A rental firm hires out automation by the month to small workshops that load and stack flat panels. It needs a four-axis SCARA robot on a low stand, with a suction plate of 16 cups.

Each hirer bolts it down, teaches it and sometimes crashes it. If an axis runs past its range at full speed and load, nothing costly may break. In a power cut the panel must not drop. Between hires, the depot renews worn or knocked parts with hand tools. The panel must be able to keep its heading anywhere in the work area. Hirers also want three air lines and 15 signal wires on the arm, and a place beside it for small parts that survives someone leaning on it with 200 N.

Drives and controls sit in a separate cabinet. Use is indoors and dry. This is a middle-priced product. The maker mills, turns, welds, cuts and folds sheet, and finishes in house; it buys castings, forgings, mouldings, extrusions, pressings, gears and printed parts.

| Need | Target or limit |
|---|---|
| Volume | 1,000 a year |
| Payload, gripper included | 6 kg |
| Panel | 3 kg |
| Reach | 600 mm |
| Inner radius | at most 180 mm |
| Sweep | at least 230° |
| Lift | at least 180 mm |
| Lowest cup height over bench | at most 120 mm |
| Tool speed, level (arm stretched) / vertical | at least 6 / 0.9 m/s |
| Repeatability | ±0.05 mm |
| Area under the cups | at least 420 × 120 mm |
| Bench space | at most 450 × 400 mm |
| Height | at most 1,000 mm |
| Mass | at most 50 kg |
| Supply, protection | 200 V, 800 W of motors, IP20 |
| Bench studs | four M16 on a 220 mm square |
| Hirers' own frames | four M8 on a 150 mm square |
| Tool flange | ISO 9409-1-50-4-M6 |

**Design reasoning**

**What the arm has to fight**

The panel moves flat, so the level axes should never hold weight. With vertical hinges, gravity goes into the bearings and the motors only accelerate. A six-axis arm would hold 6 kg × 9.81 × 0.6 m = 35 N m at its shoulder before it moved. A gantry over the same area needs a frame about 1.2 m wide, and I have 450 mm of bench.

I split the reach into 325 and 275 mm. With the elbow at 150°, the quill comes in to √(325² + 275² − 2 × 325 × 275 × cos 30°) = 163 mm. The shoulder turns ±122°, a sweep of 244°.

Stretched, the payload gives 6 × 0.6² = 2.2 kg m² about the shoulder. The forearm with its drives, about 8 kg near 0.45 m, adds 1.6. With the upper arm, quill and rotors I count on about 4.5 kg m².

**Shoulder and elbow**

Repeatability rules out gears with backlash, so both hinges get 50:1 strain wave reducers with built-in crossed roller bearings. The shoulder has size 25 and a 400 W motor: 1.27 N m × 50 × 0.71 = 45 N m rated, with a reducer peak of 127 N m. That gives 127 / 4.5 = 28 rad/s², and 386°/s in about 0.24 s. The elbow has size 20 and 200 W: 24 N m rated and 56 N m peak on about 0.73 kg m², so it reaches 600°/s in about 0.14 s.

I could keep the elbow motor in the base and drive it by belt. It weighs 0.8 kg, so that saves 0.8 × 0.325² = 0.085 kg m², or 2%, and adds a belt to the position error. It stands on the elbow.

Each reducer sits on a turned 6061 flange that pilots motor, reducer and housing from one piece. A keyed wave generator is tied to the shaft's end by a laser-cut steel washer.

**Lift and roll on one shaft**

A separate slide with a rotary head would put another motor at the arm's tip. I use a bought 20 mm ball screw spline: one nut lifts, the other turns. Its lead of 20 mm gives 1.1 m/s at 3,300 rpm.

The lift's 100 W motor drives through 32 and 48 teeth: 0.32 × 1.5 × 2π × 0.8 / 0.02 = 120 N, against 64 N for 6.5 kg of payload and quill. The roll's 100 W motor goes through two belts, 16 to 60 and 20 to 64 teeth, which makes 12:1 and 3.4 N m. Its 8 N m peak pulls 262 N on a 15 mm belt good for 300 N, so the driver limits it there.

To keep a panel's heading, the roll must undo 122 + 150 = 272°; it has ±360°.

The quill keeps its height only while both nuts are held, so both motors have spring-applied brakes that work together. The lift's holds 0.5 × 1.5 × 2π / 0.02 = 235 N. The hinges need none, since nothing falls there.

**Letting it crash**

At full speed the stretched arm carries about 104 J. A stop that fails would cost a reducer or a casting, so the arm lands on polyurethane buffers that the depot can unscrew. Two sit on a dowelled lug under the upper arm and meet a steel block at ±123°. Hard ones 30 mm long would stop the arm in 8 mm with 22 kN, and put about 150 MPa into the base's beam against a yield of 165. So they are softer and 40 mm long, which is all that the lug has room for. Each is rated 130 J; I expect 12 mm of travel and 22 × 8 / 12 = 15 kN. The block is a T of S355. Its crossbar is sunk in the base, so the pocket's ends take the force and two M8 screws only the tipping. The elbow's lug has two 45 J buffers for its 40 J, and they meet an aluminium block dowelled to the upper arm. A motor that still pushes adds 127 × 12 / 69 = 22 J at the shoulder, which makes 126 J, and 56 × 10 / 92 = 6 J at the elbow, 46 J in all. So the drivers must cut the torque past the soft limits, or the buffers must take more.

The shoulder's crash twists the base with 15 kN × 69 mm = 1.0 kN m. Two 8 mm dowels 189 mm apart carry it at 5.5 kN each, even without the bolts' friction.

The lift ends on rubber bumpers. A free fall is 6.5 × 9.81 × 0.204 = 13 J, which a 16 mm bumper should take at about 6 kN. A clamp collar would slip at that, so each collar bears on a snap ring in the quill.

**Castings, cover and stand**

The base, upper arm and forearm frame are sand-cast A356 in T6. Ordinary pressure die castings blister in that heat treatment, and the hollow base needs a core. Sand asks for walls of about 6 mm, draft, generous radii and 2 mm of stock on milled faces. The forearm's cover is moulded ABS, 3 mm thick with 2.5° of draft on its sides; thermoforming couldn't give it the inner screw bosses.

Bolted straight to the bench, the cups would reach 74 mm below its top, wasting stroke. A 180 mm stand brings their lowest lip to 106 mm. It is welded from plate and 120 mm square tube, with its top faced after welding, and screwed to a floor plate. The small-parts tray is welded round the column. Its rim is 90 mm high, so the cups pass 16 mm over it; a guard keeps hands out. It is hired out with the robot: clear polycarbonate, 5 mm thick, on all sides and on top. It stands 0.9 m from the shoulder's axis, as the gripper reaches 0.6 + 0.24 = 0.84 m, and further out for panels that stand out past the cups. Its gate stays locked until the drives have stopped, and they can't start while it is open. Only for teaching does the pendant's enabling switch let them run then, at no more than 250 mm/s.

**The suction plate**

The 10 mm middle plate is slotted by laser so that cups slide to miss holes in a panel. Thinner end plates are screwed on: the ends get knocked, and a bent one is cheap to change. A restrictor of 0.7 mm in each cup keeps an open one from venting the rest. The 16 cups are rated 32 N each, 512 N in all, against 30 N of panel. The gripper weighs about 2.5 kg, which leaves 3.5 kg.

**Cables**

The motors stand on the hinge axes, so no cable can pass through the joints. Thirteen leads and tubes rise from the base in one 34 mm conduit and drop in over the elbow, where the gland swivels. The harness has one plug under the base's top plate and push-in air fittings, so the depot changes it whole. The vacuum reaches the gripper by a recoil hose round a sleeve under the forearm, which follows both stroke and roll.

**Assembly and service**

The stand comes first, then the base, the shoulder drive lowered in from above, the panels and the upper arm. The forearm is built on the bench. There the quill is run through its stroke while the upper nut's plate is loose; this lines up the two nuts before the plate is tightened. Eight screws free the cover, which then slides 200 mm up quill and conduit and bares belts, motors and board. The encoder cell sits behind its own small cover.

**Check**

- Volume: met, with processes that suit 1,000 a year. Price: not costed.
- Payload 6 kg and panel 3 kg: met for lifting, with 3.5 kg left for the panel. At top level speed with the arm stretched, a 3 kg panel pulls about 290 N sideways, more than the cups' friction of about 0.5 × 480 = 240 N, so it travels slower: the controller holds it to 240 / 2 / 3 = 40 m/s², for a twofold margin. Oily panels have only about a fifth of that friction; their lower limit is to be tested. Motor heating in a hard cycle: to be tested.
- Reach: met, 600 mm. Inner radius: met with the gripper broadside, 163 mm in front and 179 mm at the ends of a 230° sweep. A stand top 220 mm wide would keep the lowered quill 183 mm out or more, so it is 174 mm wide: with 72.5 mm from quill to cup edge and 3 mm of air, (87 + 72.5 + 3) / sin 115° = 179 mm. Its front corners are cut back by 25 mm, which leaves 178 mm there. A panel wider than the 145 mm across the cups must stay further out; its size has yet to come from the buyer. The controller keeps the folded forearm off the conduit.
- Keeping the heading: missed close to the base, which the long gripper passes only broadside. At 180 mm out, even 420 mm of cups would hit it endwise, so I ask the buyer where free heading may begin.
- Sweep: met, 244°. Lift: met, 200 mm. Lowest cup height: met, 106 mm.
- Speed: vertical met, 1.1 m/s. Level, the axes give 6.74 × 0.6 + 10.47 × 0.275 = 6.9 m/s, but 6 kg then pull about 580 N sideways on the quill; to be tested with it lowered. First, the 580 × 0.35 = 203 N m at the spline nut must be compared with its rating; if it is over, the controller has to slow the lowered arm. With a panel the 6 m/s are missed: 40 m/s² leave at most √(40 × 0.6) = 4.9 m/s, so I ask the buyer whether they are for the empty plate.
- Repeatability: to be tested.
- Cup area: met, 479 × 140 mm at the end cups.
- Bench space: met, 400 × 342 mm. The guard stands on the floor round the bench, and isn't counted here, in the height or in the mass. Height: met at about 880 mm with the arm straight; to be tested folded, when the conduit changes shape.
- Mass: met at an estimated 44 kg. Four M8 bolts part the 18 kg robot from its stand.
- Supply: met, 400 + 200 + 100 + 100 = 800 W at 200 V. IP20: to be tested with the probe.
- Air and signals: met, three fittings and a 15-pin socket on the forearm.
- Studs, foot and tool flange: met, with 17 mm holes on a 220 mm square, 9 mm ones on 150 mm, and four M6 on a 50 mm circle. A hirer's own frame also needs the two dowels to stand a crash.
- Leaning on the tray: met at the middle of a side, 200 × 140 / (120 × 3² / 6) = 156 MPa against a yield of 355 in S355; to be worked out and tested at a corner.
- Hand tools: met for buffers, cups, end plates and harness, which are screwed or plugged in. The lift belt and the second roll belt run round the quill, so the upper nut must come off first; to be tried.
- Power cut: the brakes hold the quill. How long a panel stays on depends on the cabinet's vacuum supply; to be tested. That supply has an air valve that opens without current, so the ejector runs on while there is compressed air, and a non-return valve and a vacuum tank for when the air fails too. A valve between tank and cups vents the cups to let a panel go; without current it joins the two. A leak test has yet to size the tank.
- Crash: to be tested. I estimate 150 × 15 / 22 = 102 MPa in the base's beam against a yield of 165, with higher peaks in sharp corners. Most of the 15 kN also returns through the shoulder's bearing, and the reducers' teeth must stop the motors' rotors; both loads are to be checked against the maker's limits before the test. The arm stops at about 133°, 7° short of the conduit. The roll has no hard stop; past its soft limits it would wind up the vacuum hose. That stays open: unless a test shows that only the hose gives way, the roll needs a stop.

One rule goes on the hire sheet: the robot must be bolted down, because unbolted its payload would tip it. Warning plates glued to the tray's front rim and to the base's connector panel repeat it, with the tightening torques.

The model that follows leaves out the guard and the cabinet with its vacuum supply. It has no answer yet for the heading close to the base, for a panel's speed, for a motor that pushes on into its stop or for a roll that runs past its range. Next:

1. Settle the heading and a panel's size and speed with the buyer; release waits.
2. Have the drivers cut the torque past the soft limits, or fit stronger buffers; then run the crash and leak tests, the roll's included, and find the limit for oily panels; release waits.

design.py (build123d, millimetres) builds the pieces and their assembly, and ends with product, the parts list, where each made piece names the folder of its shop programs. Its other words: bodies: what moves as one, the first standing still; joins: how the copies of a body hold; joints: a tree, each at 0 in the pose drawn; stops: copies that meet at the end of a range; couples: gears, screws, belts and cables; cables: drawn only; order: each copy with the way it comes from, and how far; show: about six seconds of the product at work; stands: false if it is held, hung or bolted down; mounted: what a wall, door or bench holds; yearly: how many are made in a year; spec: the ratings, loads, sizes and flows of such a product; drives: what moves each axis; tools: tool points with their payload; unit: two parts of one bought reducer or screw. Part 1 of 5:

FILE: design.py
"""Four-axis SCARA, 600 mm reach and 6 kg payload, on a low stand, with a suction plate of 16 cups."""

import math
from functools import cache

from build123d import *


# The pieces are drawn with x along the stretched arm, y to its left and z up.

# ---- Axes
UPPER_LENGTH, FORE_LENGTH = 325, 275
SHOULDER_RANGE, ELBOW_RANGE, ROLL_RANGE, STROKE = 122, 150, 360, 200
OVERRUN, LOWERED = 2, 60  # from each end of the stroke to its bumper; the quill stands so far under its upper stop
TRAVEL = STROKE + 2 * OVERRUN
ROLLED = -1.4

# ---- Screws, fits and stock
PITCH = {3: 0.5, 4: 0.7, 5: 0.8, 6: 1, 8: 1.25, 10: 1.5}
CLEAR = {3: 3.4, 4: 4.5, 5: 5.5, 6: 6.6, 8: 9, 10: 11}  # ISO 273
COUNTERBORE = {3: 6.5, 4: 7.5, 5: 9.5, 6: 11, 8: 14.5}
CAP_HEAD = {3: (5.5, 2.5), 4: (7, 3), 5: (8.5, 4), 6: (10, 5), 8: (13, 6)}  # ISO 4762: head, key
BUTTON_HEAD = {3: (5.7, 1.65, 2), 4: (7.6, 2.2, 2.5)}  # ISO 7380: head, height, key
SUNK_HEAD = {6: (13.44, 4), 10: (22.4, 6)}  # ISO 10642: head, key
WASHER = {4: (4.3, 9, 0.8), 8: (8.4, 16, 1.6)}  # ISO 7089
TOOTHED_WASHER = {4: (4.3, 8, 0.5), 5: (5.3, 10, 0.6)}  # DIN 6798, pressed flat
WAVE_WASHER_T, EARTH_NUT = 0.5, (4, 7, 3.2)  # DIN 137 pressed flat; ISO 4032
PILOT_PLAY, LEAD_IN = 0.04, 0.5
PIN_OVER, PIN_EASY, PIN_TIGHT, PIN_FLOOR = 0.01, 0.03, -0.01, 1.5  # over their size: an m6 pin, the hole that it slides into, and the one in wrought metal that it is pressed into; the room beyond its end
STOCK, CAST_DRAFT, CAST_R, SAND_R = 2, 1.5, 3, 4.5
SHEET, PANEL_T, PLATE = 2, 3, 4
EDGE_BREAK = 0.4  # on the cut edges of castings, stand and gripper plate that a hand meets; it is milled, and left out of the solids

# ---- Stand
STAND_X, STAND_H = -30, 180
FLOOR_PLATE, STAND_FLANGE, STAND_TOP, STAND_R = 300, 260, 220, 10
STAND_TOP_W, STAND_TOP_CUT = 174, 25  # so narrow, and so far cut back at its front corners, it lets the lowered gripper pass broadside with the quill 180 out
STAND_T, STAND_TOP_T = 10, 14.5
ANCHOR_SQUARE, ANCHOR_D = 220, 17
STAND_SCREW_SQUARE = 190
COLUMN, COLUMN_WALL, COLUMN_R, VENT_D = 120, 5, 8, 12
TRAY_W, TRAY_BACK, TRAY_FRONT, TRAY_SIDE_BACK = 400, -120, 162, -158
TRAY_Z, TRAY_H, TRAY_T, TRAY_GAP = 60, 30, 3, 0.5
TRAY_HOLES = [(55, y) for y in (-80, 80)]  # under the stand's top; they hold the tray down while its edges are chamfered
WARNING_PLATE, WARNING_T, WARNING_Z = (100, 16), 0.5, (78, 80)  # one on the tray's front rim, one on the connector panel: their middles over the bench and over the foot

# ---- Base
FOOT_BACK, FOOT_FRONT, FOOT_W, FOOT_T, FOOT_R, FOOT_NOSE_R = -135, 60, 170, 15, 10, 76
FOOT_SQUARE, FOOT_SEAT_W, FOOT_SEAT_Z = 150, 18, 12
FOOT_HOLES = [(STAND_X + i * FOOT_SQUARE / 2, j * FOOT_SQUARE / 2) for i in (-1, 1) for j in (-1, 1)]
FOOT_PIN, FOOT_PIN_OUT, FOOT_PIN_AT = (8, 18), 9, (55, 77)  # two dowels, opposite each other about the stand's middle, locate the foot
FOOT_PINS = [(STAND_X + side * FOOT_PIN_AT[0], side * FOOT_PIN_AT[1]) for side in (-1, 1)]
BASE_H, BASE_W, BASE_R, BASE_WALL, BASE_DRAFT, BASE_EDGE_R = 160, 132, 71.5, 6, 1.1, 3
BASE_ROOF, BASE_BACK_WALL = 13, 8
BASE_BORE = 100
HATCH_W, HATCH_FRONT, HATCH_SILL = 88, -82, 24  # one opening in the back and the roof
BEAM_FRONT, BEAM_Z = -53, 116  # a beam from wall to wall under the roof carries the shoulder's stop
LEDGE_BACK, LEDGE_Y = -97, 26  # its ends reach back into the hatch's corners
COVER_PLATE_W, TOP_PLATE_FRONT = 120, -45
TOP_SMALL_SCREWS = [(x, y) for x in (-115, -95) for y in (-50, 50)]
TOP_LARGE_SCREWS = [(-68, y) for y in (-50, 50)]
BOTTOM_RECESS, BOTTOM_W, BOTTOM_BACK, BOTTOM_R = 4, 138, -130, 72
BOTTOM_SCREWS = [(x, y) for x in (-120, -58) for y in (-64, 64)] + [(48, y) for y in (-48, 48)]
BASE_GLAND_X = -110
BASE_EARTHS = [(-90, y) for y in (34, -34)]  # on the two ledges, which are milled bare
PANEL_FOOT_Z = 6
PANEL_SCREWS = [(y, z) for y in (-52, 52) for z in (30, 138)]  # y, z on the back
CONNECTOR_AT, REAR_DSUB_AT, PANEL_EARTHS = (6.5, 46), (-31, 47), [(35, z) for z in (32, 146)]
REAR_AIR_AT = [(y, z) for z in (103, 124) for y in (9, 33)]
BATTERY_AT, BATTERY_WINDOW, BATTERY_COVER, BATTERY_SCREW_GAP = (-27, 124), (22, 44), (30, 66), 56
BRACKET_Z, BRACKET_W, BRACKET_REACH, BRACKET_H, BRACKET_SCREW_GAP, BRACKET_SCREW_Z = 69, 70, 55, 22, 40, 16  # the harness socket's shelf on the connector panel

# ---- Bought: conduit, glands and panel parts
CONDUIT_D, CONDUIT_STRAIGHT, CONDUIT_CROWN = 34, 440, 700
GLAND_AF, GLAND_H, GLAND_THREAD, GLAND_BORE, GLAND_NECK, GLAND_SOCKET, GLAND_STUB = 45, 32, 40, 33, 30, 14, 10
GLAND_STEPS = [(43, 20), (40, 27), (37.5, GLAND_H)]  # diameter, top
OUTER_ROW, INNER_ROW, INSERT_T, INSERT_GRIP, INSERT_SPREAD, INSERT_SLIT = 10.3, 3.7, 8, 0.9, 1.15, 0.2  # the lines lie further apart in the insert than in the conduit
CONDUIT_LINES = {  # diameter, and the place in the conduit over the forearm's gland: radius, angle
    "J2 power": (6, OUTER_ROW, 160), "lift power": (6, OUTER_ROW, 200), "roll power": (6, OUTER_ROW, 80), "auxiliary": (5, OUTER_ROW, 280), "user lines": (6, OUTER_ROW, 120),
    "J2 encoder": (4.5, INNER_ROW, 225), "lift encoder": (4.5, INNER_ROW, 45), "roll encoder": (4.5, INNER_ROW, 135), "earth": (3, INNER_ROW, 315),
    "air 1": (6, OUTER_ROW, 320), "air 2": (6, OUTER_ROW, 40), "air 3": (6, OUTER_ROW, 0), "vacuum": (6, OUTER_ROW, 240),
}
CONNECTOR_D, CONNECTOR_L, CONNECTOR_THREAD, CONNECTOR_BACK = 45, 28, 32, 12
SOCKET_X, SOCKET_FLANGE, SOCKET_SCREW_GAP = 39, (64, 24, 3), 56  # so far from the connector panel, the harness plugs in from above, under the top plate
SOCKET_BODY, SOCKET_BACK, SOCKET_SHROUD, SOCKET_WALL, HARNESS_PLUG_L = (46, 22), 8, 8, 2, 12
AIR_AF, AIR_THREAD, AIR_H, AIR_BACK, TUBE_D = 17, 14, 10, 16, 6
COIL_R, COIL_START_R, COIL_TOP, COIL_PITCH, COIL_TURNS = 50, 44, -31, 7, 5.75  # the recoil hose under the forearm at the top of the stroke
LAMP_D, LAMP_THREAD, LAMP_BACK, LAMP_BEZEL, LENS_THREAD = 18, 16, 26, 3, 12
PANEL_THREAD_L = 10
BUTTON_D, BUTTON_THREAD, BUTTON_BACK, BUTTON_TRAVEL = 14, 12, 18, 1.5
DSUB_FLANGE, DSUB_CUTOUT, DSUB_SCREW_GAP, DSUB_SCREW_HOLE = (39.2, 12.5), (28.8, 11.4), 33.3, 3.2  # IEC 60807-3, shell A, mounted from behind
DSUB_NOSE, DSUB_REAR, DSUB_BACK, DSUB_BUSH = (24.7, 7.9, 6), (27.5, 10.7), 10, 4
CLIP_W, CLIP_T, CLIP_REACH = 10, 1.2, 11  # a P-clip's band, and from its tube to its screw
PANEL_PLAY = 0.3
CELL_D, CELL_L, CELL_AXIS = 14.5, 25, 14  # ER14250
CELL_HOLDER, CELL_PLUG, CELL_PLUG_IN, CELL_PLUG_Y = (17.5, 41, 17), (10, 4.5, 10), 6, -16.5  # the plug sits in the holder's lower end

# ---- Bought: AC servo motors
SERVO_60 = dict(side=60, corner=80, flange=6, pilot=50, pilot_h=3, circle=70, screw=5, angles=(45, 135, 225, 315), shaft=14, rotor=30, cap=24, brake=0)
SERVO_40 = dict(side=40, corner=54, flange=4, pilot=30, pilot_h=2.5, circle=46, screw=4, angles=(135, 315), shaft=8, rotor=19, cap=20, brake=0)
J1_MOTOR = dict(SERVO_60, length=105, shaft_l=30)
J2_MOTOR = dict(SERVO_60, length=80, shaft_l=30)
J3_MOTOR = dict(SERVO_40, length=68, shaft_l=40)
J4_MOTOR = dict(SERVO_40, length=100, shaft_l=25, brake=32)
MOTOR_DISC_D, MOTOR_DISC_T = 30, 4  # the lining of its brake
PLUG_OUT, PLUG_W, PLUG_L, PLUG_Y = 8, 10, 16, 6
KEY_W, KEY_L, KEY_DEPTH, KEY_FROM_TIP = 5, 16, 3, 1.5  # DIN 6885
FLAT = 0.5

# ---- Bought: hat-type strain wave reducers with crossed roller bearing
GEAR_25 = dict(outer=110, length=34, spline=85, spline_h=13, teeth=63.5, race=91, flange=4, fixed_circle=77, out_circle=102, screw=4, seal_in=(66, 1.5), seal_out=(87, 1.5))
GEAR_20 = dict(outer=90, length=28.5, spline=70, spline_h=11, teeth=50.8, race=75, flange=3, fixed_circle=62, out_circle=84, screw=3, seal_in=(53.5, 1.5), seal_out=(74, 1.5))
GEAR_RATIO, FIXED_SCREWS, OUT_SCREWS = 50, 16, 12
GEAR_PILOT, MOTOR_TO_GEAR = 2, 16
GENERATOR_HUB, GENERATOR_BACK, GENERATOR_CIRCLE = 30, 6, 23
GENERATOR_TOP = J1_MOTOR["shaft_l"] - MOTOR_TO_GEAR  # flush with the shaft's end
GENERATOR_WASHER_D, GENERATOR_WASHER_T = 33, 3
SEAL_GROOVE_W, SEAL_GROOVE_DEPTH = 2, 1.2
MOTOR_SEAL, MOTOR_SEAL_CORNER = (SERVO_60["pilot"], 1), 1.4  # an O-ring in the corner of the motor's pilot keeps the grease in

# ---- Motor flanges
J1_FLANGE_D, J1_FLANGE_T, J1_FLANGE_CIRCLE, J1_FLANGE_SEAT = 137, 12, 124, 6.5
J2_FLANGE_D, J2_FLANGE_T, J2_FLANGE_CIRCLE, J2_FLANGE_SPIGOT = 106, 9.5, 94, 82
SPLINE_SCREW_GRIP = 10

# ---- Stops: a lug under each link carries two polyurethane buffers, which meet a block squarely one degree past the range
# Stretched with 6 kg at full speed, the shoulder brings 104 J (12 mm of buffer, 15 kN; it stands at 133 degrees, short of the conduit) and the elbow 40 J (10 mm, 9 kN).
SHOULDER_STOP = dict(contact=SHOULDER_RANGE + 1, radius=69, block_w=32, pad=(25, 40), pad_z=15, lug_h=28, lug_x=(70, 94, 133), lug_end=24, pin=(10, 30), pin_out=16, pins=[(78, 0), (124, 0)], screws=[(91, 0), (109, 0)])
ELBOW_STOP = dict(contact=ELBOW_RANGE + 1, radius=92, block_w=20, pad=(20, 25), pad_z=11, lug_h=21, lug_x=(82, 124, 128), lug_end=48, pin=(8, 20), pin_out=7, pins=[(90, 0), (120, 0)], screws=[(120, -14), (120, 14)])
PAD_STUD, PAD_THREAD, LUG_SEAT, LUG_THREAD, LUG_R = (6, 8), 10, 19, 15, 2
BLOCK_L, BLOCK_H = 25, 40  # the shoulder's block is a T whose crossbar is sunk in the base's beam: the pocket's ends take the 15 kN, and one screw 8 kN
YOKE_L, YOKE_W, YOKE_T, YOKE_R, YOKE_SCREW_GAP, YOKE_SEAT, YOKE_GAP = 84, 22, 20, 5, 64, 11.5, 0.5  # the gap keeps it under the roof's face, and the block's overhang over it
BLOCK_BACK = -SHOULDER_STOP["radius"] - BLOCK_L / 2
BLOCK_HOLES = [(BLOCK_BACK + YOKE_W / 2, side * YOKE_SCREW_GAP / 2) for side in (-1, 1)]
POCKET_DEPTH, POCKET_R, POCKET_END_PLAY, POCKET_FRONT_PLAY = YOKE_T + YOKE_GAP, 4.5, 0.06, 0.2
NOTCH_X, NOTCH_PLAY, NOTCH_R = -52, 2, 3.5  # the J1 flange stays clear of the block
ELBOW_BLOCK_X, ELBOW_BLOCK_H, ELBOW_BLOCK_SEAT, ELBOW_BLOCK_PIN_OUT = (-60, -118), 21, 14, 10
ELBOW_BLOCK_PINS, ELBOW_BLOCK_SCREWS = [(-68, 0), (-110, 0)], [(-82, 0), (-96, 0)]
EAR_L, EAR_W, EAR_R = 8, 40, 4.5  # the corners of the elbow's block stand out behind the forearm's tail

# ---- Zeros: with the arm stretched, a 4 mm pin passes through the upper arm into the base, and another from beneath into the forearm
# The roll's zero is the quill's dimple, pointing at the elbow, and the lift's is the upper stop.
ZERO_PIN, ZERO_GUIDE, ZERO_DEPTH, SHOULDER_ZERO, ELBOW_ZERO = 4, 22, 9, (62, 0), (-56, 0)

# ---- Upper arm
ARM_T, ARM_W, ARM_WAIST_X, ARM_EDGE_R = 50, 101, 150, 4.5
ARM_SHOULDER_R = 60
ARM_WALL, ARM_ROOF, ARM_RIB, ARM_RIBS_X, ARM_SPINES = 6, 6, 5, (130, 200), (26, 20)
ARM_STOP_THREAD = 18.5
ARM_CUP_R, ARM_SCREW_SEAT = 41, 25
ARM_PLAIN_HOLE = COUNTERBORE[4]  # no wider than the screws' seats beside them
ELBOW_POCKET, ELBOW_FLOOR, ELBOW_CUP_R, ELBOW_SCREW_SEAT = 14, 8, 35, 21
ARM_Z = BASE_H + J1_FLANGE_T + GEAR_25["length"] - 2 * GEAR_PILOT
ELBOW_GEAR_Z = ARM_Z + ARM_T - ELBOW_POCKET + GEAR_20["length"]
FORE_Z = ELBOW_GEAR_Z - GEAR_PILOT + J2_FLANGE_T

# ---- Forearm in plan, from the elbow: three arcs a side, and the radii that blend them
FORE_SIDE = [(333, 18), (311, 39.5), (284, 54), (110, 67.3), (-1, 66), (-34, 53), (-63, 29)]
FORE_BLENDS = (22, 45, 25, 20)
FRAME_H, FRAME_FLOOR, FRAME_WALL, FRAME_DRAFT, FRAME_EDGE_R = 32, 7, 6, 3, 7
FRAME_SEAT, POST_D, WALL_POST_Y, NOSE_BACK, NOSE_RECESS_R, NOSE_RECESS = 5.5, 12, 41, 230, 32, 18
WALL_PADS = [(-60, -11, 40), (7, 54, 48), (98, 110, 45), (180, 192, 41), (-60, -11, -40), (7, 58, -48), (72, 100, -44), (151, 163, -44), (180, 192, -44)]  # from, to, inner face
COVER_SCREWS = [(x, side * y) for x, y in ((239, 48), (-17, 46.5)) for side in (-1, 1)]
VACUUM_PORT = (211, -40)

# ---- Cover
COVER_WALL, COVER_INSET, COVER_DRAFT, COVER_EDGE_R = 3, 0.7, 2.5, 7
COVE_R = COVER_WALL / 2  # at the foot of the hood and of the round on the nose
SHOULDERS, CROWN = [(345, 130), (280, 131), (230, 136), (140, 158), (40, 178), (-75, 182)], 8  # x, height; the drop at 70 out
NOSE_PAD_R, NOSE_Z, NOSE_HOLE = 45, 138, 44
DECK_Z, DECK_X = 192, 34
HOOD_SIDE, HOOD_BLENDS, HOOD_EDGE_R = [(222, 15), (120, 42), (0, 55), (-28, 43.5), (-52, 24)], (6, 20, 14), 4.5
HOOD_FOOT, HOOD_CREASE, HOOD_MIDDLE = (224, 140), (142, 174), (88, 186)
PLINTH_SIDE, PLINTH_R = [(105, 38.5), (40, 38.5), (DECK_X, 47.5), (20, 47.5)], 5  # it flares into the deck
SCALLOP_R, SCALLOP_DRAFT, SCALLOP_BLEND, SCALLOP_ANGLES = 8, 1.1, 4, (90, 113)  # front, rear
SCALLOP_SEATS, COVER_BOSS_D, TIP_ROOM_D, TIP_ROOM = (COVER_WALL, 9), 9.5, 5, 1
WINDOW = [(97, 25), (93, 29.5), (-6, 29.5), (-26, 13)]
PANEL_CORNER_SCREWS = [(x, side * y) for x, y in ((97, 31), (-26, 20)) for side in (-1, 1)]

# ---- User panel and its supports
PANEL_Z = DECK_Z - COVER_WALL - PANEL_T
PANEL_SIDE = [(101, 35), (36, 35), (32, 38), (2, 38), (-8, 30.5), (-31, 23)]
USER_AIR_AT, BUTTON_AT, LAMP_AT, DSUB_AT = [(85, -15), (85, 15), (67, 0)], (60, -20), (38, -9.5), (43, 20)
SUPPORT_X, SUPPORT_W, SUPPORT_Y, SUPPORT_TOP_Y, SUPPORT_FOOT_Y = 21, 30, 46, 28, 61
SUPPORT_SCREW_GAP, SUPPORT_TOP_SCREW_Y, SUPPORT_FOOT_SCREW_Y = 16, 34, 55

QUILL_D, QUILL_BORE, QUILL_L, LEAD, QUILL_TIP = 20, 14, 455, 20, -75
GROOVE_D, GROOVE_DEPTH, QUILL_END = 3.2, 1, 30
DIMPLE_D, DIMPLE_Z = 4, 12.5  # a 90 degree cone near the lower end, for the tool's set screw
NUT_BODY, NUT_FLANGE, NUT_FLANGE_T, NUT_RING_L, NUT_CIRCLE = 48, 64, 6, 21, 56
NUT_ROTOR_D, NUT_TAIL_D, NUT_PULLEY_CIRCLE = 39.5, 32, 32
SPLINE_NUT_L, SPLINE_NUT_FACE, SCREW_NUT_L, SCREW_NUT_FACE = 59, 14, 45, 10  # length; pulley face beyond the seat
COLLAR_D, COLLAR_T, COLLAR_LUG, COLLAR_LUG_W, COLLAR_HOLE_Y = 38, 12, 26, 11, 14.5
SLIT, CLAMP_X, CLAMP_SEAT = 1.5, 15, 5
# Past the top of the stroke the lower bumper meets the spline nut, past its bottom the upper one meets the screw nut.
# Each bumper, of 80 Shore A, takes the 13 J of a falling load in 6 mm at 6 kN; its collar bears on a snap ring in a groove of the quill.
BUMPER_D, BUMPER_TIP_D, BUMPER_T, BUMPER_BORE, BUMPER_EDGE_R = 45, 39, 16, 20.5, 1.5
RING_WIRE, RING_GAP, RING_GROOVE_R = 2, 4, 1.1  # DIN 7993 A20
RING_SEAT, LOWER_COLLAR_CHAMFER = 1.5, 2  # a collar's chamfer hoops its ring in the groove; the lower collar is round, and flush with its bumper

# ---- Nut housing and lower cover
HOUSING_R, HOUSING_WALL, HOUSING_H, HOUSING_SPAN, HOUSING_ANGLES = 44, 9, 79, 100, (-90, -30, 30, 90)
HOUSING_PIN, HOUSING_PIN_OUT, HOUSING_PIN_ANGLE = (4, 12), 5, 60  # two dowels locate its foot; the nut plate on its top is centred by the quill
HOUSING_SEAT, NUT_PLATE_T = 6, 8
NUT_PLATE_Z = FRAME_H + HOUSING_H
LOWER_COVER_D, LOWER_COVER_WALL, LOWER_COVER_ANGLES = 92, 2.5, (0, 120, 240)
SLEEVE_D, SLEEVE_L, SLEEVE_DRAFT = 62, 67, 1  # the lower cover's sleeve guides the recoil hose, and the lower collar and its bumper run up into it

# ---- Belts (3GT: 3 mm pitch, 20 N of working pull for each mm of width) and pulleys
BELT_PITCH, BELT_BACK, BELT_LAND, FLANK = 3, 0.89, 0.38, 14
BELT_TOOTH, GROOVE = (1.14, 0.85), (1.17, 0.86)  # 3GT: height or depth, and radius
LIFT_BELT = dict(small=32, large=48, length=375, width=9, angle=167)
ROLL_BELT_1 = dict(small=16, large=60, length=264, width=9, angle=134)
ROLL_BELT_2 = dict(small=20, large=64, length=432, width=15, angle=189)
PULLEY_FLANGE, PULLEY_HUB_L, PULLEY_SIDE_PLAY, SET_SCREW_L = 1.2, 7.5, 1.2, 4
FIRST_PULLEY_Z, SECOND_PULLEY_Z, LIFT_PULLEY_Z = 10, 57.5, 82
SPLINE_PULLEY_H, SPLINE_PULLEY_HUB, SPLINE_PULLEY_HUB_H, SPLINE_PULLEY_WEB, SPLINE_PULLEY_POCKET = 30, 45, 11.5, 13, 42
SCREW_PULLEY_H, NUT_PULLEY_BORE, NUT_PULLEY_PILOT, NUT_PULLEY_PILOT_H = 12.5, 22, 26, 2
ADJUST = 4  # travel in the tensioning slots
LIFT_STANDOFF, BRAKE_STANDOFF, BOARD_STANDOFF = 45, 30, 15
LIFT_POSTS = [(186, 47), (186, 18), (112, 30)]
ROLL_POSTS = [(47, 54), (104, 51), (57, -11)]
COUNTER_POSTS = [(166, -14), (157, -50), (94, -50)]
CLIP_POST, EARTH_POST = (186, -52), (-52, 0)
PLATE_MARGIN = 7.5
LIFT_PLATE_CORNERS = [(-12, 20), (-16, -16), (18, -16)]
ROLL_PLATE_CORNER, COUNTER_PLATE_CORNERS = (17, -17), [(5, 20), (-18, 14)]
BRAKE_D, BRAKE_L, BRAKE_CIRCLE, BRAKE_HUB_D, BRAKE_HUB_OUT = 52, 22, 45, 18, 7
COUNTER_D, JOURNAL_D, PULLEY_SEAT_D, COUNTER_SHOULDER_D, COUNTER_L = 10, 10.01, 9.98, 14.5, 74  # the bearings are pressed on, the pulleys slide on
COUNTER_FLATS = (13, 26)  # lengths at the lower and the upper end
BEARING_D, BEARING_W, BEARING_RACE, BEARING_GAP, BEARING_LIP = 30, 9, 16.4, 10.5, 1.5  # 6200, C 5.4 kN; the belts put 540 N on the upper one, and the outer rings slide into an H7 bore
COUNTER_HOUSING_D, COUNTER_HOUSING_H, COUNTER_SPIGOT, COUNTER_SPIGOT_L, COUNTER_LIP_D, COUNTER_CIRCLE = 50, 33, 36, 12.5, 25.5, 43
SPACER_D, SPACER_BORE, SPACER_L = BEARING_D - 0.1, 26, BEARING_GAP - 0.05  # between the outer rings
COUNTER_HOUSING_Z = FRAME_H + PLATE - COUNTER_SPIGOT_L
CIRCLIP_GROOVE_D, CIRCLIP_GROOVE_W, CIRCLIP_T = 31.4, 1.3, 1.2  # DIN 472

# ---- Junction board
BOARD_AT, BOARD_SIZE, BOARD_T = (65, -32), (48, 54), 1.6
BOARD_HOLES = [(x, y) for x in (-13, 13) for y in (-22, 3)]
BOARD_PLUGS = {"harness": (-2, 22), "cell": (10, 21), "lift brake": (-16, 12.5), "roll brake": (-16, 19), "button": (-5, 12.5), "lamp": (6, 12.5), "J2": (-15, -7), "J3": (0, -7), "J4": (15, -7)}
BOARD_PLUG_H = 7

# ---- Gripper, with x along its length
GRIP_L, GRIP_W, GRIP_T, END_T, GRIP_R, MIDDLE_L, END_OVERLAP = 480, 140, 10, 6, 5, 380, 12
SLOT_W, SLOT_PITCH, SLOT_IN, SLOT_OUT, SHORT_SLOT_IN, END_SLOT_IN = 22, 31.7, 3.5, 66, 30, 6.5
CUP_ROW, END_CUP_ROW, END_CUP_X = 55, 52.5, 7 * SLOT_PITCH
END_SCREWS = [(184, y) for y in (-35, 35)]
HUB_D, HUB_H, HUB_DEPTH, HUB_CLAMP_Z, HUB_SLIT = COLLAR_D, 40, 25, (22, 33), 3
HUB_FLOOR = HUB_H - HUB_DEPTH
CONE_SCREW, CONE_TIP = (5, 10), 0.6  # ISO 4027; how far its tip is short of the cone's point
TOOL_FLANGE_D, TOOL_FLANGE_T, TOOL_CIRCLE, TOOL_RECESS, TOOL_RECESS_DEPTH, TOOL_DOWEL, TOOL_DOWEL_L = 63, 10, 50, 31.5, 6, 6, 20  # ISO 9409-1-50-4-M6; recess and pin hole H7
SPIGOT_H, SPIGOT_PLAY, SPIGOT_SHANK, SPIGOT_SHANK_L, SPIGOT_GRIP = 5, 0.02, 20, 9.5, 0.03
HOLDER_THREAD, HOLDER_AF, HOLDER_L, HOLDER_PORT, BARB_TIP = 20, 27, 28, 11, 16  # the port's height over the lower end
THIN_NUT_AF, THIN_NUT_T = 30, 5
CUP_D, CUP_H, CUP_THREAD, PIPE_PITCH, CUP_HEX_H = 35, 13, 9.73, 0.907, 5  # G1/8
RESTRICTOR = 0.7  # in each cup's fitting: an open cup leaks through a seventh of the supply line's effective area
MANIFOLD_X, MANIFOLD_W, MANIFOLD_H, MANIFOLD_SEAT, MANIFOLD_HOLES = (-63, 42), 22, 30, 26, [(20, 0), (34, 0)]  # it lies between the heads of the tool screws
MANIFOLD_INLET, INLET_CORE, INLET_THREAD_L, INLET_WAY = (-45, 0), 8.8, 9, 16  # G1/8, and its way through the plate
GALLERY_Z, GALLERY_END, GALLERY_PLUG, GALLERY_THREAD_L = HOLDER_PORT - HOLDER_L, 9, (14, 1.5, 10, 7), 13  # level with the holders' barbs; DIN 906: thread, pitch, length, key
PORT_X, PORT_STAGGER, PORT_THREAD_L = 7, 7, 7  # one cross drilling lies over the gallery's middle and one under it, so that their tubes pass each other
HOSE_BARB = dict(thread=5, thread_l=4.5, flats=8, hexagon=4, neck=3, tip=18)
ELBOW_FITTING_H, ELBOW_FITTING_L, ELBOW_FITTING_HEX, PIPE_THREAD_L = 24, 17, 16, 7

# ---- Bought: thin nuts (thread, across flats, height) and standoffs (thread, length, stud)
NUTS = {
    "Gland nut": (GLAND_THREAD, 46, 4), "Connector nut": (CONNECTOR_THREAD, 36, 4), "Air fitting nut": (AIR_THREAD, AIR_AF, 4), "Lamp nut": (LAMP_THREAD, 19, 3), "Button nut": (BUTTON_THREAD, 14, 3),
    "Holder nut": (HOLDER_THREAD, THIN_NUT_AF, THIN_NUT_T),
}
STANDOFFS = {"Lift post": (4, LIFT_STANDOFF, 8), "Brake post": (3, BRAKE_STANDOFF, 3), "Board post": (3, BOARD_STANDOFF, 6), "D-sub screwlock": (3, 4, 6)}

UP = (Align.CENTER, Align.CENTER, Align.MIN)
DOWN = (Align.CENTER, Align.CENTER, Align.MAX)
FLIP = Rot(180, 0, 0)
UNDERSIDE = Plane(FLIP)


# ================================================================ Places worked out from the sizes
def polar(radius, angle, centre=(0, 0)):
    return centre[0] + radius * math.cos(math.radians(angle)), centre[1] + radius * math.sin(math.radians(angle))


def bolt_circle(diameter, count, start=0, centre=(0, 0)):
    return [polar(diameter / 2, start + 360 * k / count, centre) for k in range(count)]


def pitch_radius(teeth):
    return teeth * BELT_PITCH / math.tau


def centres(belt):
    """The distance of the two shafts at which the belt is taut."""
    small, large = pitch_radius(belt["small"]), pitch_radius(belt["large"])
    gap = belt["length"] / 2
    for _ in range(30):
        lean = math.asin((large - small) / gap)
        gap = (belt["length"] - math.pi * (small + large) - 2 * lean * (large - small)) / (2 * math.cos(lean))
    return gap


def motor_holes(motor, centre=(0, 0)):
    return [polar(motor["circle"] / 2, angle, centre) for angle in motor["angles"]]


def fixed_holes(gear):
    return bolt_circle(gear["fixed_circle"], FIXED_SCREWS, 180 / FIXED_SCREWS)


def output_holes(gear, centre=(0, 0)):
    return bolt_circle(gear["out_circle"], OUT_SCREWS, 0, centre)


QUILL_AT, ELBOW_AT = (FORE_LENGTH, 0), (UPPER_LENGTH, 0)
LIFT_AT = polar(centres(LIFT_BELT), LIFT_BELT["angle"], QUILL_AT)
COUNTER_AT = polar(centres(ROLL_BELT_2), ROLL_BELT_2["angle"], QUILL_AT)
ROLL_AT = polar(centres(ROLL_BELT_1), ROLL_BELT_1["angle"], COUNTER_AT)
J1_FLANGE_HOLES, J2_FLANGE_HOLES = bolt_circle(J1_FLANGE_CIRCLE, 6, 30), bolt_circle(J2_FLANGE_CIRCLE, 6, 30)
PLAIN_HOLES = bolt_circle(GEAR_25["out_circle"], 4, 45)
GENERATOR_HOLES = bolt_circle(GENERATOR_CIRCLE, 3, 60)
NUT_HOLES, NUT_PULLEY_HOLES = bolt_circle(NUT_CIRCLE, 6), bolt_circle(NUT_PULLEY_CIRCLE, 6)
HOUSING_SCREW_R = HOUSING_R - HOUSING_WALL / 2
HOUSING_HOLES = [polar(HOUSING_SCREW_R, angle) for angle in HOUSING_ANGLES]
HOUSING_PINS = [polar(HOUSING_SCREW_R, side * HOUSING_PIN_ANGLE) for side in (-1, 1)]
LOWER_COVER_HOLES = [polar(HOUSING_SCREW_R, angle) for angle in LOWER_COVER_ANGLES]
BRAKE_HOLES = bolt_circle(BRAKE_CIRCLE, 3, LIFT_BELT["angle"] - 180)
COUNTER_HOLES = bolt_circle(COUNTER_CIRCLE, 3, 90)
SUPPORT_POSTS = [(SUPPORT_X + i * SUPPORT_SCREW_GAP / 2, j * SUPPORT_FOOT_SCREW_Y) for i in (-1, 1) for j in (-1, 1)]
SUPPORT_TOP_SCREWS = [(x, math.copysign(SUPPORT_TOP_SCREW_Y, y)) for x, y in SUPPORT_POSTS]
BOARD_POSTS = [(BOARD_AT[0] + x, BOARD_AT[1] + y) for x, y in BOARD_HOLES]
M4_POSTS = LIFT_POSTS + ROLL_POSTS + COUNTER_POSTS + SUPPORT_POSTS + COVER_SCREWS + [CLIP_POST, EARTH_POST]
STAND_SCREWS = bolt_circle(STAND_SCREW_SQUARE, 4)
ANCHORS = [(i * ANCHOR_SQUARE / 2, j * ANCHOR_SQUARE / 2) for i in (-1, 1) for j in (-1, 1)]
TOOL_HOLES, TOOL_DOWEL_AT, HUB_DOWEL_AT = bolt_circle(TOOL_CIRCLE, 4, 45), (0, TOOL_CIRCLE / 2), (-TOOL_CIRCLE / 2, 0)  # the plate lies a quarter turn from the hub
CUPS = [(k * SLOT_PITCH, side * CUP_ROW) for side in (-1, 1) for k in (-5, -3, -1, 1, 3, 5)]
END_CUPS = [(end * END_CUP_X, side * END_CUP_ROW) for side in (-1, 1) for end in (-1, 1)]


def about(centre, points):
    return [(centre[0] + x, centre[1] + y) for x, y in points]


def from_(centre, points):
    return [(x - centre[0], y - centre[1]) for x, y in points]


def level(points, z):
    """Places on a face that looks up."""
    return [Pos(x, y, z) for x, y in points]


def under(points, z):
    """Places on a face that looks down."""
    return [Pos(x, y, z) * FLIP for x, y in points]


# ================================================================ Features
class TappedHole(BasePartObject):
    """A blind thread at its major diameter, over a core hole that is three pitches deeper."""

    def __init__(self, size, depth):
        down = Plane((0, 0, 0), z_dir=(0, 0, -1))
        core = Solid.make_cylinder((size - PITCH[size]) / 2, depth + 3 * PITCH[size], down)
        super().__init__(Solid.make_cylinder(size / 2, depth, down).fuse(core), mode=Mode.SUBTRACT)


class Bore(BasePartObject):
    """A flat-bottomed seat with a lead-in at its mouth."""

    def __init__(self, diameter, depth, lead_in=LEAD_IN):
        down = Plane((0, 0, 0), z_dir=(0, 0, -1))
        mouth = Solid.make_cone(diameter / 2 + lead_in, diameter / 2, lead_in, down)
        super().__init__(Solid.make_cylinder(diameter / 2, depth, down).fuse(mouth), mode=Mode.SUBTRACT)


class PinHole(BasePartObject):
    """A reamed blind hole for a dowel that goes in so deep; the fit is what the hole has over its size."""

    def __init__(self, diameter, depth, fit=0):
        down = Plane((0, 0, 0), z_dir=(0, 0, -1))
        super().__init__(Solid.make_cylinder((diameter + fit) / 2, depth + PIN_FLOOR, down), mode=Mode.SUBTRACT)


def half_section(points):
    """A closed outline of (radius, z) points, to be revolved about z."""
    with BuildSketch(Plane.XZ) as section:
        Polygon(*points, align=None)
    return section.sketch


def hexagon(across_flats, z=0, rotation=0):
    with BuildSketch(Plane.XY.offset(z)) as section:
        RegularPolygon(across_flats / 2, 6, major_radius=False, rotation=rotation)
    return section.sketch


def both_sides(points):
    return [*points, *((x, -y) for x, y in reversed(points))]


def arc_outline(side, blends, inset=0, z=0):
    """An outline with flat ends and a chain of arcs on each side."""
    with BuildSketch(Plane.XY.offset(z)) as outline:
        with BuildLine():
            for chain in (side, [(x, -y) for x, y in side]):
                for k in range(0, len(chain) - 1, 2):
                    ThreePointArc(*chain[k:k + 3])
            for x, y in (side[0], side[-1]):
                Line((x, y), (x, -y))
        make_face()
        for (x, y), radius in zip(side[::2], blends):
            fillet([v for v in outline.vertices() if math.dist((v.X, abs(v.Y)), (x, y)) < 0.01], radius)
        if inset:
            offset(amount=-inset)
    return outline.sketch


def corners(face):
    """The points at which the face's outline breaks."""
    ends = [(edge @ end, edge % end) for edge in face.edges() for end in (0, 1)]
    return [at for at, way in ends if any((at - near).length < 0.01 and abs(way.dot(other)) < 0.999 for near, other in ends)]


def drafted(section, height, angle, end_radius=0, corner_radius=0):
    """A prism that narrows as it rises from a level sketch (or falls, with a negative height), rounded at the far end."""
    face = section.faces()[0]
    start = Plane(face.center(), z_dir=(0, 0, height))
    with BuildPart() as prism:
        extrude(face, abs(height), dir=start.z_dir)
        if corner_radius:
            sharp = corners(face)
            fillet([edge for edge in prism.edges().filter_by(Axis.Z) if any(edge.distance_to(at) < 0.01 for at in sharp)], corner_radius)
        draft([side for side in prism.faces() if abs(side.normal_at().Z) < 0.1], start, angle)
        if end_radius:
            fillet(prism.faces().sort_by(Axis.Z, reverse=height < 0)[-1].edges(), end_radius)
    return prism.part


def disc(radius, centre=(0, 0), plane=Plane.XY):
    with BuildSketch(plane) as section:
        with Locations(centre):
            Circle(radius)
    return section.sketch


def cut_off(plane):
    """Faces the piece being built: all beyond the plane is cut away."""
    split(bisect_by=plane, keep=Keep.BOTTOM)


# ================================================================ Base
def base_plan(back, width, radius, corner, z):
    """A box that runs into a round about the shoulder."""
    with BuildSketch(Plane.XY.offset(z)) as plan:
        with Locations((back / 2, 0)):
            Rectangle(-back, width)
        Circle(radius)
        fillet([v for v in plan.vertices() if v.X < back + 1], corner)
        fillet([v for v in plan.vertices() if back / 2 < v.X < 0 and abs(v.Y) > 1], 20)
    return plan.sketch


@cache
def base_outside():
    back, rise = FOOT_BACK - STOCK, BASE_H - FOOT_T
    lean = rise * math.tan(math.radians(BASE_DRAFT))
    with BuildSketch(Plane.XY.offset(-STOCK)) as foot:
        with Locations(((back - STOCK + FOOT_FRONT) / 2, 0)):
            RectangleRounded(FOOT_FRONT - back + STOCK, FOOT_W, FOOT_R + STOCK)
        Circle(FOOT_NOSE_R)
        fillet([v for v in foot.vertices() if abs(v.X - FOOT_FRONT) < 0.01 and abs(v.Y) < FOOT_FRONT], FOOT_R)
    with BuildSketch(Plane.XY.offset(FOOT_T)) as box:
        with Locations((back / 2 - 10, 0)):
            Rectangle(20 - back, BASE_W)
    with BuildSketch(Plane.XY.offset(BASE_H)) as pad:  # stock on the roof
        with Locations((back / 2 - 10, 0)):
            Rectangle(20 - back, BASE_W - 2 * lean - 2 * BASE_EDGE_R - 0.5)
    with BuildPart() as outside:
        add(drafted(box.sketch, rise, BASE_DRAFT, BASE_EDGE_R))
        add(drafted(pad.sketch, STOCK, 30))
        add(drafted(disc(BASE_R, plane=Plane.XY.offset(FOOT_T)), rise + STOCK, BASE_DRAFT))
        add(drafted(base_plan(back - 20, BASE_W + 2 * CAST_R, BASE_R + CAST_R, 5, FOOT_T), CAST_R, 48))  # the cove at the foot
        add(drafted(foot.sketch, FOOT_T + STOCK, CAST_DRAFT))
        for x, y in FOOT_HOLES:  # seats of the bolts, open to the side
            with BuildSketch(Plane.XY.offset(FOOT_T + CAST_R)) as seat:
                with Locations((x, y + math.copysign(FOOT_R, y))):
                    SlotCenterToCenter(2 * FOOT_R, FOOT_SEAT_W, rotation=90)
            add(drafted(seat.sketch, FOOT_SEAT_Z - FOOT_T - CAST_R, CAST_DRAFT), mode=Mode.SUBTRACT)
        cut_off(Plane((back - STOCK, 0, -STOCK), z_dir=(-1, 0, math.tan(math.radians(1)))))
    return outside.part


@cache
def base_room():
    """What the sand core leaves free: the inside, the shoulder's bore and the hatch."""
    lean = (FOOT_T + 2 * STOCK) * math.tan(math.radians(BASE_DRAFT))
    plan = base_plan(FOOT_BACK + BASE_BACK_WALL - lean, BASE_W - 2 * BASE_WALL, BASE_R - BASE_WALL, 8, -2 * STOCK)
    with BuildPart() as beam:
        with Locations((BEAM_FRONT, 0, BEAM_Z)):
            Box(BEAM_FRONT - LEDGE_BACK + 2 * SAND_R + 1, FOOT_W, BASE_H - BEAM_Z, align=(Align.MAX, Align.CENTER, Align.MIN))
        fillet(beam.edges().filter_by(Axis.Y).group_by(Axis.Z)[0], SAND_R)
    with BuildPart() as hatch:
        with BuildSketch(Plane.XY.offset(HATCH_SILL)) as opening:
            Polygon(*both_sides([(HATCH_FRONT, LEDGE_Y), (LEDGE_BACK, LEDGE_Y), (LEDGE_BACK, HATCH_W / 2), (FOOT_BACK - 12, HATCH_W / 2)]), align=None)
            fillet([v for v in opening.vertices() if v.X > FOOT_BACK], SAND_R)
        extrude(amount=BASE_H + 12 - HATCH_SILL)
        fillet([edge for edge in hatch.edges().group_by(Axis.Z)[0] if edge.center().X > FOOT_BACK - 10], SAND_R - 0.5)
    with BuildPart() as room:
        add(drafted(plan, BASE_H - BASE_ROOF + 2 * STOCK, BASE_DRAFT, CAST_R))
        add(beam.part, mode=Mode.SUBTRACT)
        fillet(room.edges(Select.NEW), CAST_R - 0.5)
        with Locations((0, 0, BASE_H / 2)):
            Cylinder(BASE_BORE / 2 - STOCK, BASE_H / 2 + 2 * STOCK, align=UP)
        add(hatch.part)
    return room.part


def block_pocket():
    """The seat of the shoulder's block; it runs out into the hatch, and its floor is the ledges' top."""
    front = BLOCK_BACK + YOKE_W + POCKET_FRONT_PLAY
    with BuildSketch() as pocket:
        with Locations((front, 0)):
            RectangleRounded(front - LEDGE_BACK + 3 * POCKET_R, YOKE_L + POCKET_END_PLAY, POCKET_R, align=(Align.MAX, Align.CENTER))
    return pocket.sketch


def bottom_plan(inset=0):
    with BuildSketch() as plan:
        add(base_plan(BOTTOM_BACK + inset, BOTTOM_W - 2 * inset, BOTTOM_R - inset, 10 - inset, 0))
    return plan.sketch


BASE_BACK = Plane((FOOT_BACK, 0, 0), x_dir=(0, -1, 0), z_dir=(-1, 0, 0))  # seen from behind
POCKET_FLOOR = BASE_H - POCKET_DEPTH


def on_back(points):
    """Places (y, z) in the plane of the base's back."""
    return [(-y, z) for y, z in points]


def make_base():
    with BuildPart() as base:
        add(base_outside())
        add(base_room(), mode=Mode.SUBTRACT)
        for face in (UNDERSIDE, Plane.XY.offset(BASE_H), BASE_BACK):
            cut_off(face)
        extrude(bottom_plan(), BOTTOM_RECESS, mode=Mode.SUBTRACT)
        with Locations((0, 0, BASE_H)):
            Bore(BASE_BORE, BASE_ROOF + 1)
        with Locations(level(FOOT_HOLES, FOOT_T)):
            Hole(CLEAR[8] / 2, FOOT_T)
        with Locations(level(J1_FLANGE_HOLES + TOP_LARGE_SCREWS, BASE_H)):
            TappedHole(5, 11)
        with Locations(level(TOP_SMALL_SCREWS, BASE_H)):
            TappedHole(3, 7.5)
        with Locations(under(BOTTOM_SCREWS, BOTTOM_RECESS)):
            TappedHole(3, 5.5)
        with Locations(BASE_BACK), Locations(on_back(PANEL_SCREWS)):
            Hole(2, BASE_BACK_WALL + 5)
        extrude(block_pocket().moved(Pos(0, 0, POCKET_FLOOR)), POCKET_DEPTH, mode=Mode.SUBTRACT)
        with Locations(level(BLOCK_HOLES, POCKET_FLOOR)):
            Hole(8 / 2, POCKET_FLOOR - BEAM_Z + 1)
        with Locations(level(BASE_EARTHS, POCKET_FLOOR)):
            TappedHole(4, 9.5)
        with Locations((*SHOULDER_ZERO, BASE_H)):
            PinHole(ZERO_PIN, ZERO_DEPTH)
        with Locations(under(FOOT_PINS, 0)):
            PinHole(FOOT_PIN[0], FOOT_PIN_OUT, PIN_EASY)
    return base.part


# ================================================================ Upper arm
def arm_plan(inset=0):
    """Round at both ends, parallel from the waist to the elbow, and flaring to the shoulder."""
    half = ARM_W / 2
    flare = (ARM_WAIST_X ** 2 + half ** 2 - ARM_SHOULDER_R ** 2) / (2 * (ARM_SHOULDER_R - half))
    touch = polar(ARM_SHOULDER_R, math.degrees(math.atan2(half + flare, ARM_WAIST_X)))
    with BuildSketch(Plane.XY.offset(-STOCK)) as plan:
        with BuildLine():
            ThreePointArc(touch, (-ARM_SHOULDER_R, 0), (touch[0], -touch[1]))
            for side in (-1, 1):
                TangentArc((ARM_WAIST_X, side * half), (touch[0], side * touch[1]), tangent=(-1, 0))
                Line((ARM_WAIST_X, side * half), (UPPER_LENGTH, side * half))
            ThreePointArc((UPPER_LENGTH, half), (UPPER_LENGTH + half, 0), (UPPER_LENGTH, -half))
        make_face()
        if inset:
            offset(amount=-inset)
    return plan.sketch


def arm_outside():
    with BuildPart() as outside:
        add(drafted(arm_plan(), ARM_T + 2 * STOCK, BASE_DRAFT, ARM_EDGE_R))
        add(drafted(disc(GEAR_20["outer"] / 2 - STOCK, ELBOW_AT, Plane.XY.offset(ARM_T + STOCK)), -ELBOW_POCKET, CAST_DRAFT, CAST_R), mode=Mode.SUBTRACT)
    return outside.part


def arm_rooms():
    """The hollows, all open downward."""
    low, hollow = Plane.XY.offset(-STOCK), ARM_T + STOCK - ARM_ROOF
    with BuildSketch(low) as bays:  # bays between the two rings, parted by ribs
        add(arm_plan(ARM_WALL).moved(Pos(0, 0, STOCK)))
        Rectangle(2 * ARM_SHOULDER_R - 6, 2 * ARM_W, mode=Mode.SUBTRACT)
        with Locations(ELBOW_AT):
            Circle(ARM_W / 2, mode=Mode.SUBTRACT)
        for start, end, width in zip((0, ARM_RIBS_X[1]), (ARM_RIBS_X[0], UPPER_LENGTH), ARM_SPINES):  # a spine down each end bay carries a stop
            with Locations(((start + end) / 2, 0)):
                Rectangle(end - start, width, mode=Mode.SUBTRACT)
        with Locations([(x, 0) for x in ARM_RIBS_X]):
            Rectangle(ARM_RIB, 2 * ARM_W, mode=Mode.SUBTRACT)
    return [
        *(drafted(bay, hollow, CAST_DRAFT, CAST_R, SAND_R) for bay in bays.sketch.faces()),
        drafted(disc(ARM_CUP_R, plane=low), hollow, CAST_DRAFT, CAST_R),
        drafted(disc(ELBOW_CUP_R, ELBOW_AT, low), ARM_T + STOCK - ELBOW_POCKET - ELBOW_FLOOR, CAST_DRAFT, CAST_R),
    ]


def make_upper_arm():
    with BuildPart() as arm:
        add(arm_outside())
        add(arm_rooms(), mode=Mode.SUBTRACT)
        cut_off(UNDERSIDE)
        cut_off(Plane.XY.offset(ARM_T))
        with Locations(FLIP):
            Bore(GEAR_25["outer"], GEAR_PILOT)
        with Locations((*ELBOW_AT, ARM_T)):
            Bore(GEAR_20["outer"], ELBOW_POCKET)
        with Locations(level(output_holes(GEAR_25), ARM_T)):
            CounterBoreHole(CLEAR[4] / 2, COUNTERBORE[4] / 2, ARM_T - ARM_SCREW_SEAT)
        with Locations(level(PLAIN_HOLES, ARM_T)):  # room for the heads of the reducer's own screws
            Hole(ARM_PLAIN_HOLE / 2)
        with Locations(under(output_holes(GEAR_20, ELBOW_AT), 0)):
            CounterBoreHole(CLEAR[3] / 2, COUNTERBORE[3] / 2, ELBOW_SCREW_SEAT, ARM_T - ELBOW_POCKET)
        with Locations(under(SHOULDER_STOP["pins"], 0)):
            PinHole(SHOULDER_STOP["pin"][0], SHOULDER_STOP["pin_out"], PIN_EASY)
        with Locations(under(SHOULDER_STOP["screws"], 0)):
            TappedHole(8, ARM_STOP_THREAD)
        with Locations(level(about(ELBOW_AT, ELBOW_BLOCK_PINS), ARM_T)):
            PinHole(ELBOW_STOP["pin"][0], ELBOW_BLOCK_PIN_OUT, PIN_EASY)
        with Locations(level(about(ELBOW_AT, ELBOW_BLOCK_SCREWS), ARM_T)):
            TappedHole(6, ARM_STOP_THREAD)
        with Locations(level([SHOULDER_ZERO], ARM_T) + under(about(ELBOW_AT, [ELBOW_ZERO]), 0)):  # each guides its pin next to the other link
            CounterBoreHole(ZERO_PIN / 2, CLEAR[ZERO_PIN] / 2, ARM_T - ZERO_GUIDE)
    return arm.part

# ================================================================ Forearm frame
def post(radius):
    """A drafted post on the frame's floor, with a cove at its foot."""
    top = FRAME_H + STOCK
    foot = radius + (top - FRAME_FLOOR) * math.tan(math.radians(CAST_DRAFT))
    with BuildPart() as boss:
        with BuildSketch(Plane.XZ) as section:
            Polygon((0, 0), (foot + CAST_R + 1, 0), (foot + CAST_R + 1, FRAME_FLOOR), (foot, FRAME_FLOOR), (radius, top + 1), (0, top + 1), align=None)
            fillet(section.vertices().sort_by_distance((foot, FRAME_FLOOR))[0], CAST_R)
        revolve(axis=Axis.Z)
    return boss.part


def frame_outside():
    top = FRAME_H + STOCK
    with BuildPart() as outside:
        add(drafted(arc_outline(FORE_SIDE, FORE_BLENDS, 0, top), -top - STOCK, FRAME_DRAFT, FRAME_EDGE_R))
        add(drafted(disc(NOSE_RECESS_R, QUILL_AT, Plane.XY.offset(-STOCK)), NOSE_RECESS + STOCK, CAST_DRAFT, CAST_R), mode=Mode.SUBTRACT)
    return outside.part


def frame_rooms():
    """The tray between walls and posts, with the elbow's bore in its floor, and the quill's bore."""
    top = FRAME_H + STOCK
    posts = [at for at in M4_POSTS + BOARD_POSTS if at != EARTH_POST]
    with BuildSketch(Plane.XY.offset(top)) as hollow:
        add(arc_outline(FORE_SIDE, FORE_BLENDS, FRAME_WALL))
        for x0, x1, y in WALL_PADS:  # posts near the wall are pads on it
            with Locations(((x0 + x1) / 2, y + math.copysign(20, y))):
                RectangleRounded(x1 - x0, 40, POST_D / 2 - 0.5, mode=Mode.SUBTRACT)
        with Locations((EARTH_POST[0] + POST_D / 2, EARTH_POST[1])):
            RectangleRounded(40, POST_D, POST_D / 2 - 0.5, align=(Align.MAX, Align.CENTER), mode=Mode.SUBTRACT)
        with Locations((NOSE_BACK, 0)):
            Rectangle(FORE_LENGTH, FORE_LENGTH, align=(Align.MIN, Align.CENTER), mode=Mode.SUBTRACT)
    with BuildPart() as tray:
        add(drafted(hollow.sketch, FRAME_FLOOR - top, CAST_DRAFT, CAST_R, SAND_R))
        with Locations([at for at in posts if abs(at[1]) <= WALL_POST_Y]):
            add(post(POST_D / 2), mode=Mode.SUBTRACT)
        add(drafted(disc(J2_FLANGE_SPIGOT / 2 - STOCK, plane=Plane.XY.offset(FRAME_FLOOR)), -FRAME_FLOOR - STOCK, CAST_DRAFT))
    return [tray.part, drafted(disc(NUT_BODY / 2 - STOCK, QUILL_AT, Plane.XY.offset(top)), NOSE_RECESS - top, CAST_DRAFT)]


def make_forearm_frame():
    with BuildPart() as frame:
        add(frame_outside())
        add(frame_rooms(), mode=Mode.SUBTRACT)
        cut_off(UNDERSIDE)
        cut_off(Plane.XY.offset(FRAME_H))
        with Locations(FLIP):
            Bore(J2_FLANGE_SPIGOT, FRAME_H)
        with Locations((*QUILL_AT, FRAME_H)):
            Bore(NUT_BODY, FRAME_H - NOSE_RECESS + 1)
        with Locations(level(J2_FLANGE_HOLES, FRAME_H)):
            CounterBoreHole(CLEAR[5] / 2, COUNTERBORE[5] / 2, FRAME_H - FRAME_SEAT)
        with Locations((*VACUUM_PORT, FRAME_H)):
            CounterBoreHole((AIR_THREAD + 0.5) / 2, 11, FRAME_H - FRAME_SEAT)
        with Locations(level(M4_POSTS + about(QUILL_AT, NUT_HOLES), FRAME_H)):
            TappedHole(4, 9.5)
        with Locations(level(BOARD_POSTS, FRAME_H), under(about(QUILL_AT, LOWER_COVER_HOLES), 0)):
            TappedHole(3, 7.5)
        with Locations(under(about(QUILL_AT, HOUSING_HOLES), 0)):
            CounterBoreHole(CLEAR[4] / 2, COUNTERBORE[4] / 2, HOUSING_SEAT)
        with Locations(level(about(QUILL_AT, HOUSING_PINS), FRAME_H)):
            PinHole(HOUSING_PIN[0], HOUSING_PIN_OUT, PIN_EASY)
        with Locations(under(ELBOW_STOP["pins"], 0)):
            PinHole(ELBOW_STOP["pin"][0], FRAME_FLOOR, PIN_EASY)
        with Locations(level(ELBOW_STOP["screws"], FRAME_FLOOR)):
            CounterSinkHole(CLEAR[6] / 2, SUNK_HEAD[6][0] / 2, FRAME_FLOOR, counter_sink_angle=90)
        with Locations(under([ELBOW_ZERO], 0)):
            PinHole(ZERO_PIN, ZERO_DEPTH)
    return frame.part


# ================================================================ Cover
def shoulder_block(inset):
    """All that lies under the crowned top of the shoulders."""
    with BuildPart() as block:
        for x, z in SHOULDERS:
            with BuildSketch(Plane.YZ.offset(x)):
                with BuildLine():
                    edge = z - inset - CROWN
                    ThreePointArc((-70, edge), (0, z - inset), (70, edge))
                    Polyline((70, edge), (70, 0), (-70, 0), (-70, edge))
                make_face()
        loft()
    return block.part


def hood(inset):
    """The raised middle: a ramp, a crease, a bow, and the flat deck."""
    low = SHOULDERS[0][1] - 20
    with BuildSketch(Plane.XZ) as side:
        (x0, z0), (x1, z1) = HOOD_FOOT, HOOD_CREASE
        start = (x0 + 20, z0 - 20 * (z1 - z0) / (x0 - x1))
        with BuildLine():
            Line(start, HOOD_CREASE)
            ThreePointArc(HOOD_CREASE, HOOD_MIDDLE, (DECK_X, DECK_Z))
            Polyline((DECK_X, DECK_Z), (-80, DECK_Z), (-80, 0), (start[0], 0), start)
        make_face()
        if inset:
            offset(amount=-inset, kind=Kind.INTERSECTION)
    spread = (DECK_Z - low) * math.tan(math.radians(COVER_DRAFT))
    with BuildPart() as raised:
        extrude(arc_outline(HOOD_SIDE, HOOD_BLENDS, inset - spread, low), DECK_Z + 1 - low, taper=COVER_DRAFT)
        extrude(side.sketch, 80, both=True, mode=Mode.INTERSECT)
        tops = [face for face in raised.faces() if face.normal_at().Z > 0.5]
        fillet([edge for face in tops for edge in face.edges() if sum(edge in other.edges() for other in tops) == 1], HOOD_EDGE_R - inset)
    return raised.part


def scallops(inset):
    """The flutes that lead a driver down to the four cover screws."""
    flutes = []
    for k, (x, y) in enumerate(COVER_SCREWS):
        angle = math.copysign(SCALLOP_ANGLES[k // 2], y)
        floor = FRAME_H + SCALLOP_SEATS[k // 2] - inset - (inset if k < 2 else 0)
        height = DECK_Z + 2 - floor
        with BuildSketch(Plane.XY.offset(DECK_Z + 2)) as mouth:
            with Locations(polar(15, angle, (x, y))):
                SlotCenterToCenter(30, 2 * (SCALLOP_R + inset + height * math.tan(math.radians(SCALLOP_DRAFT))), rotation=angle)
        flutes.append(drafted(mouth.sketch, -height, SCALLOP_DRAFT))
    return flutes


def fluted(shape, inset):
    """The shape with the flutes cut into it, and blended along their rims."""
    foot = shape.bounding_box().min.Z + max(SCALLOP_SEATS) + 1
    with BuildPart() as blended:
        add(shape)
        add(scallops(inset), mode=Mode.SUBTRACT)
        fillet([edge for edge in blended.edges(Select.NEW) if edge.center().Z > foot], SCALLOP_BLEND - inset)
    return blended.part
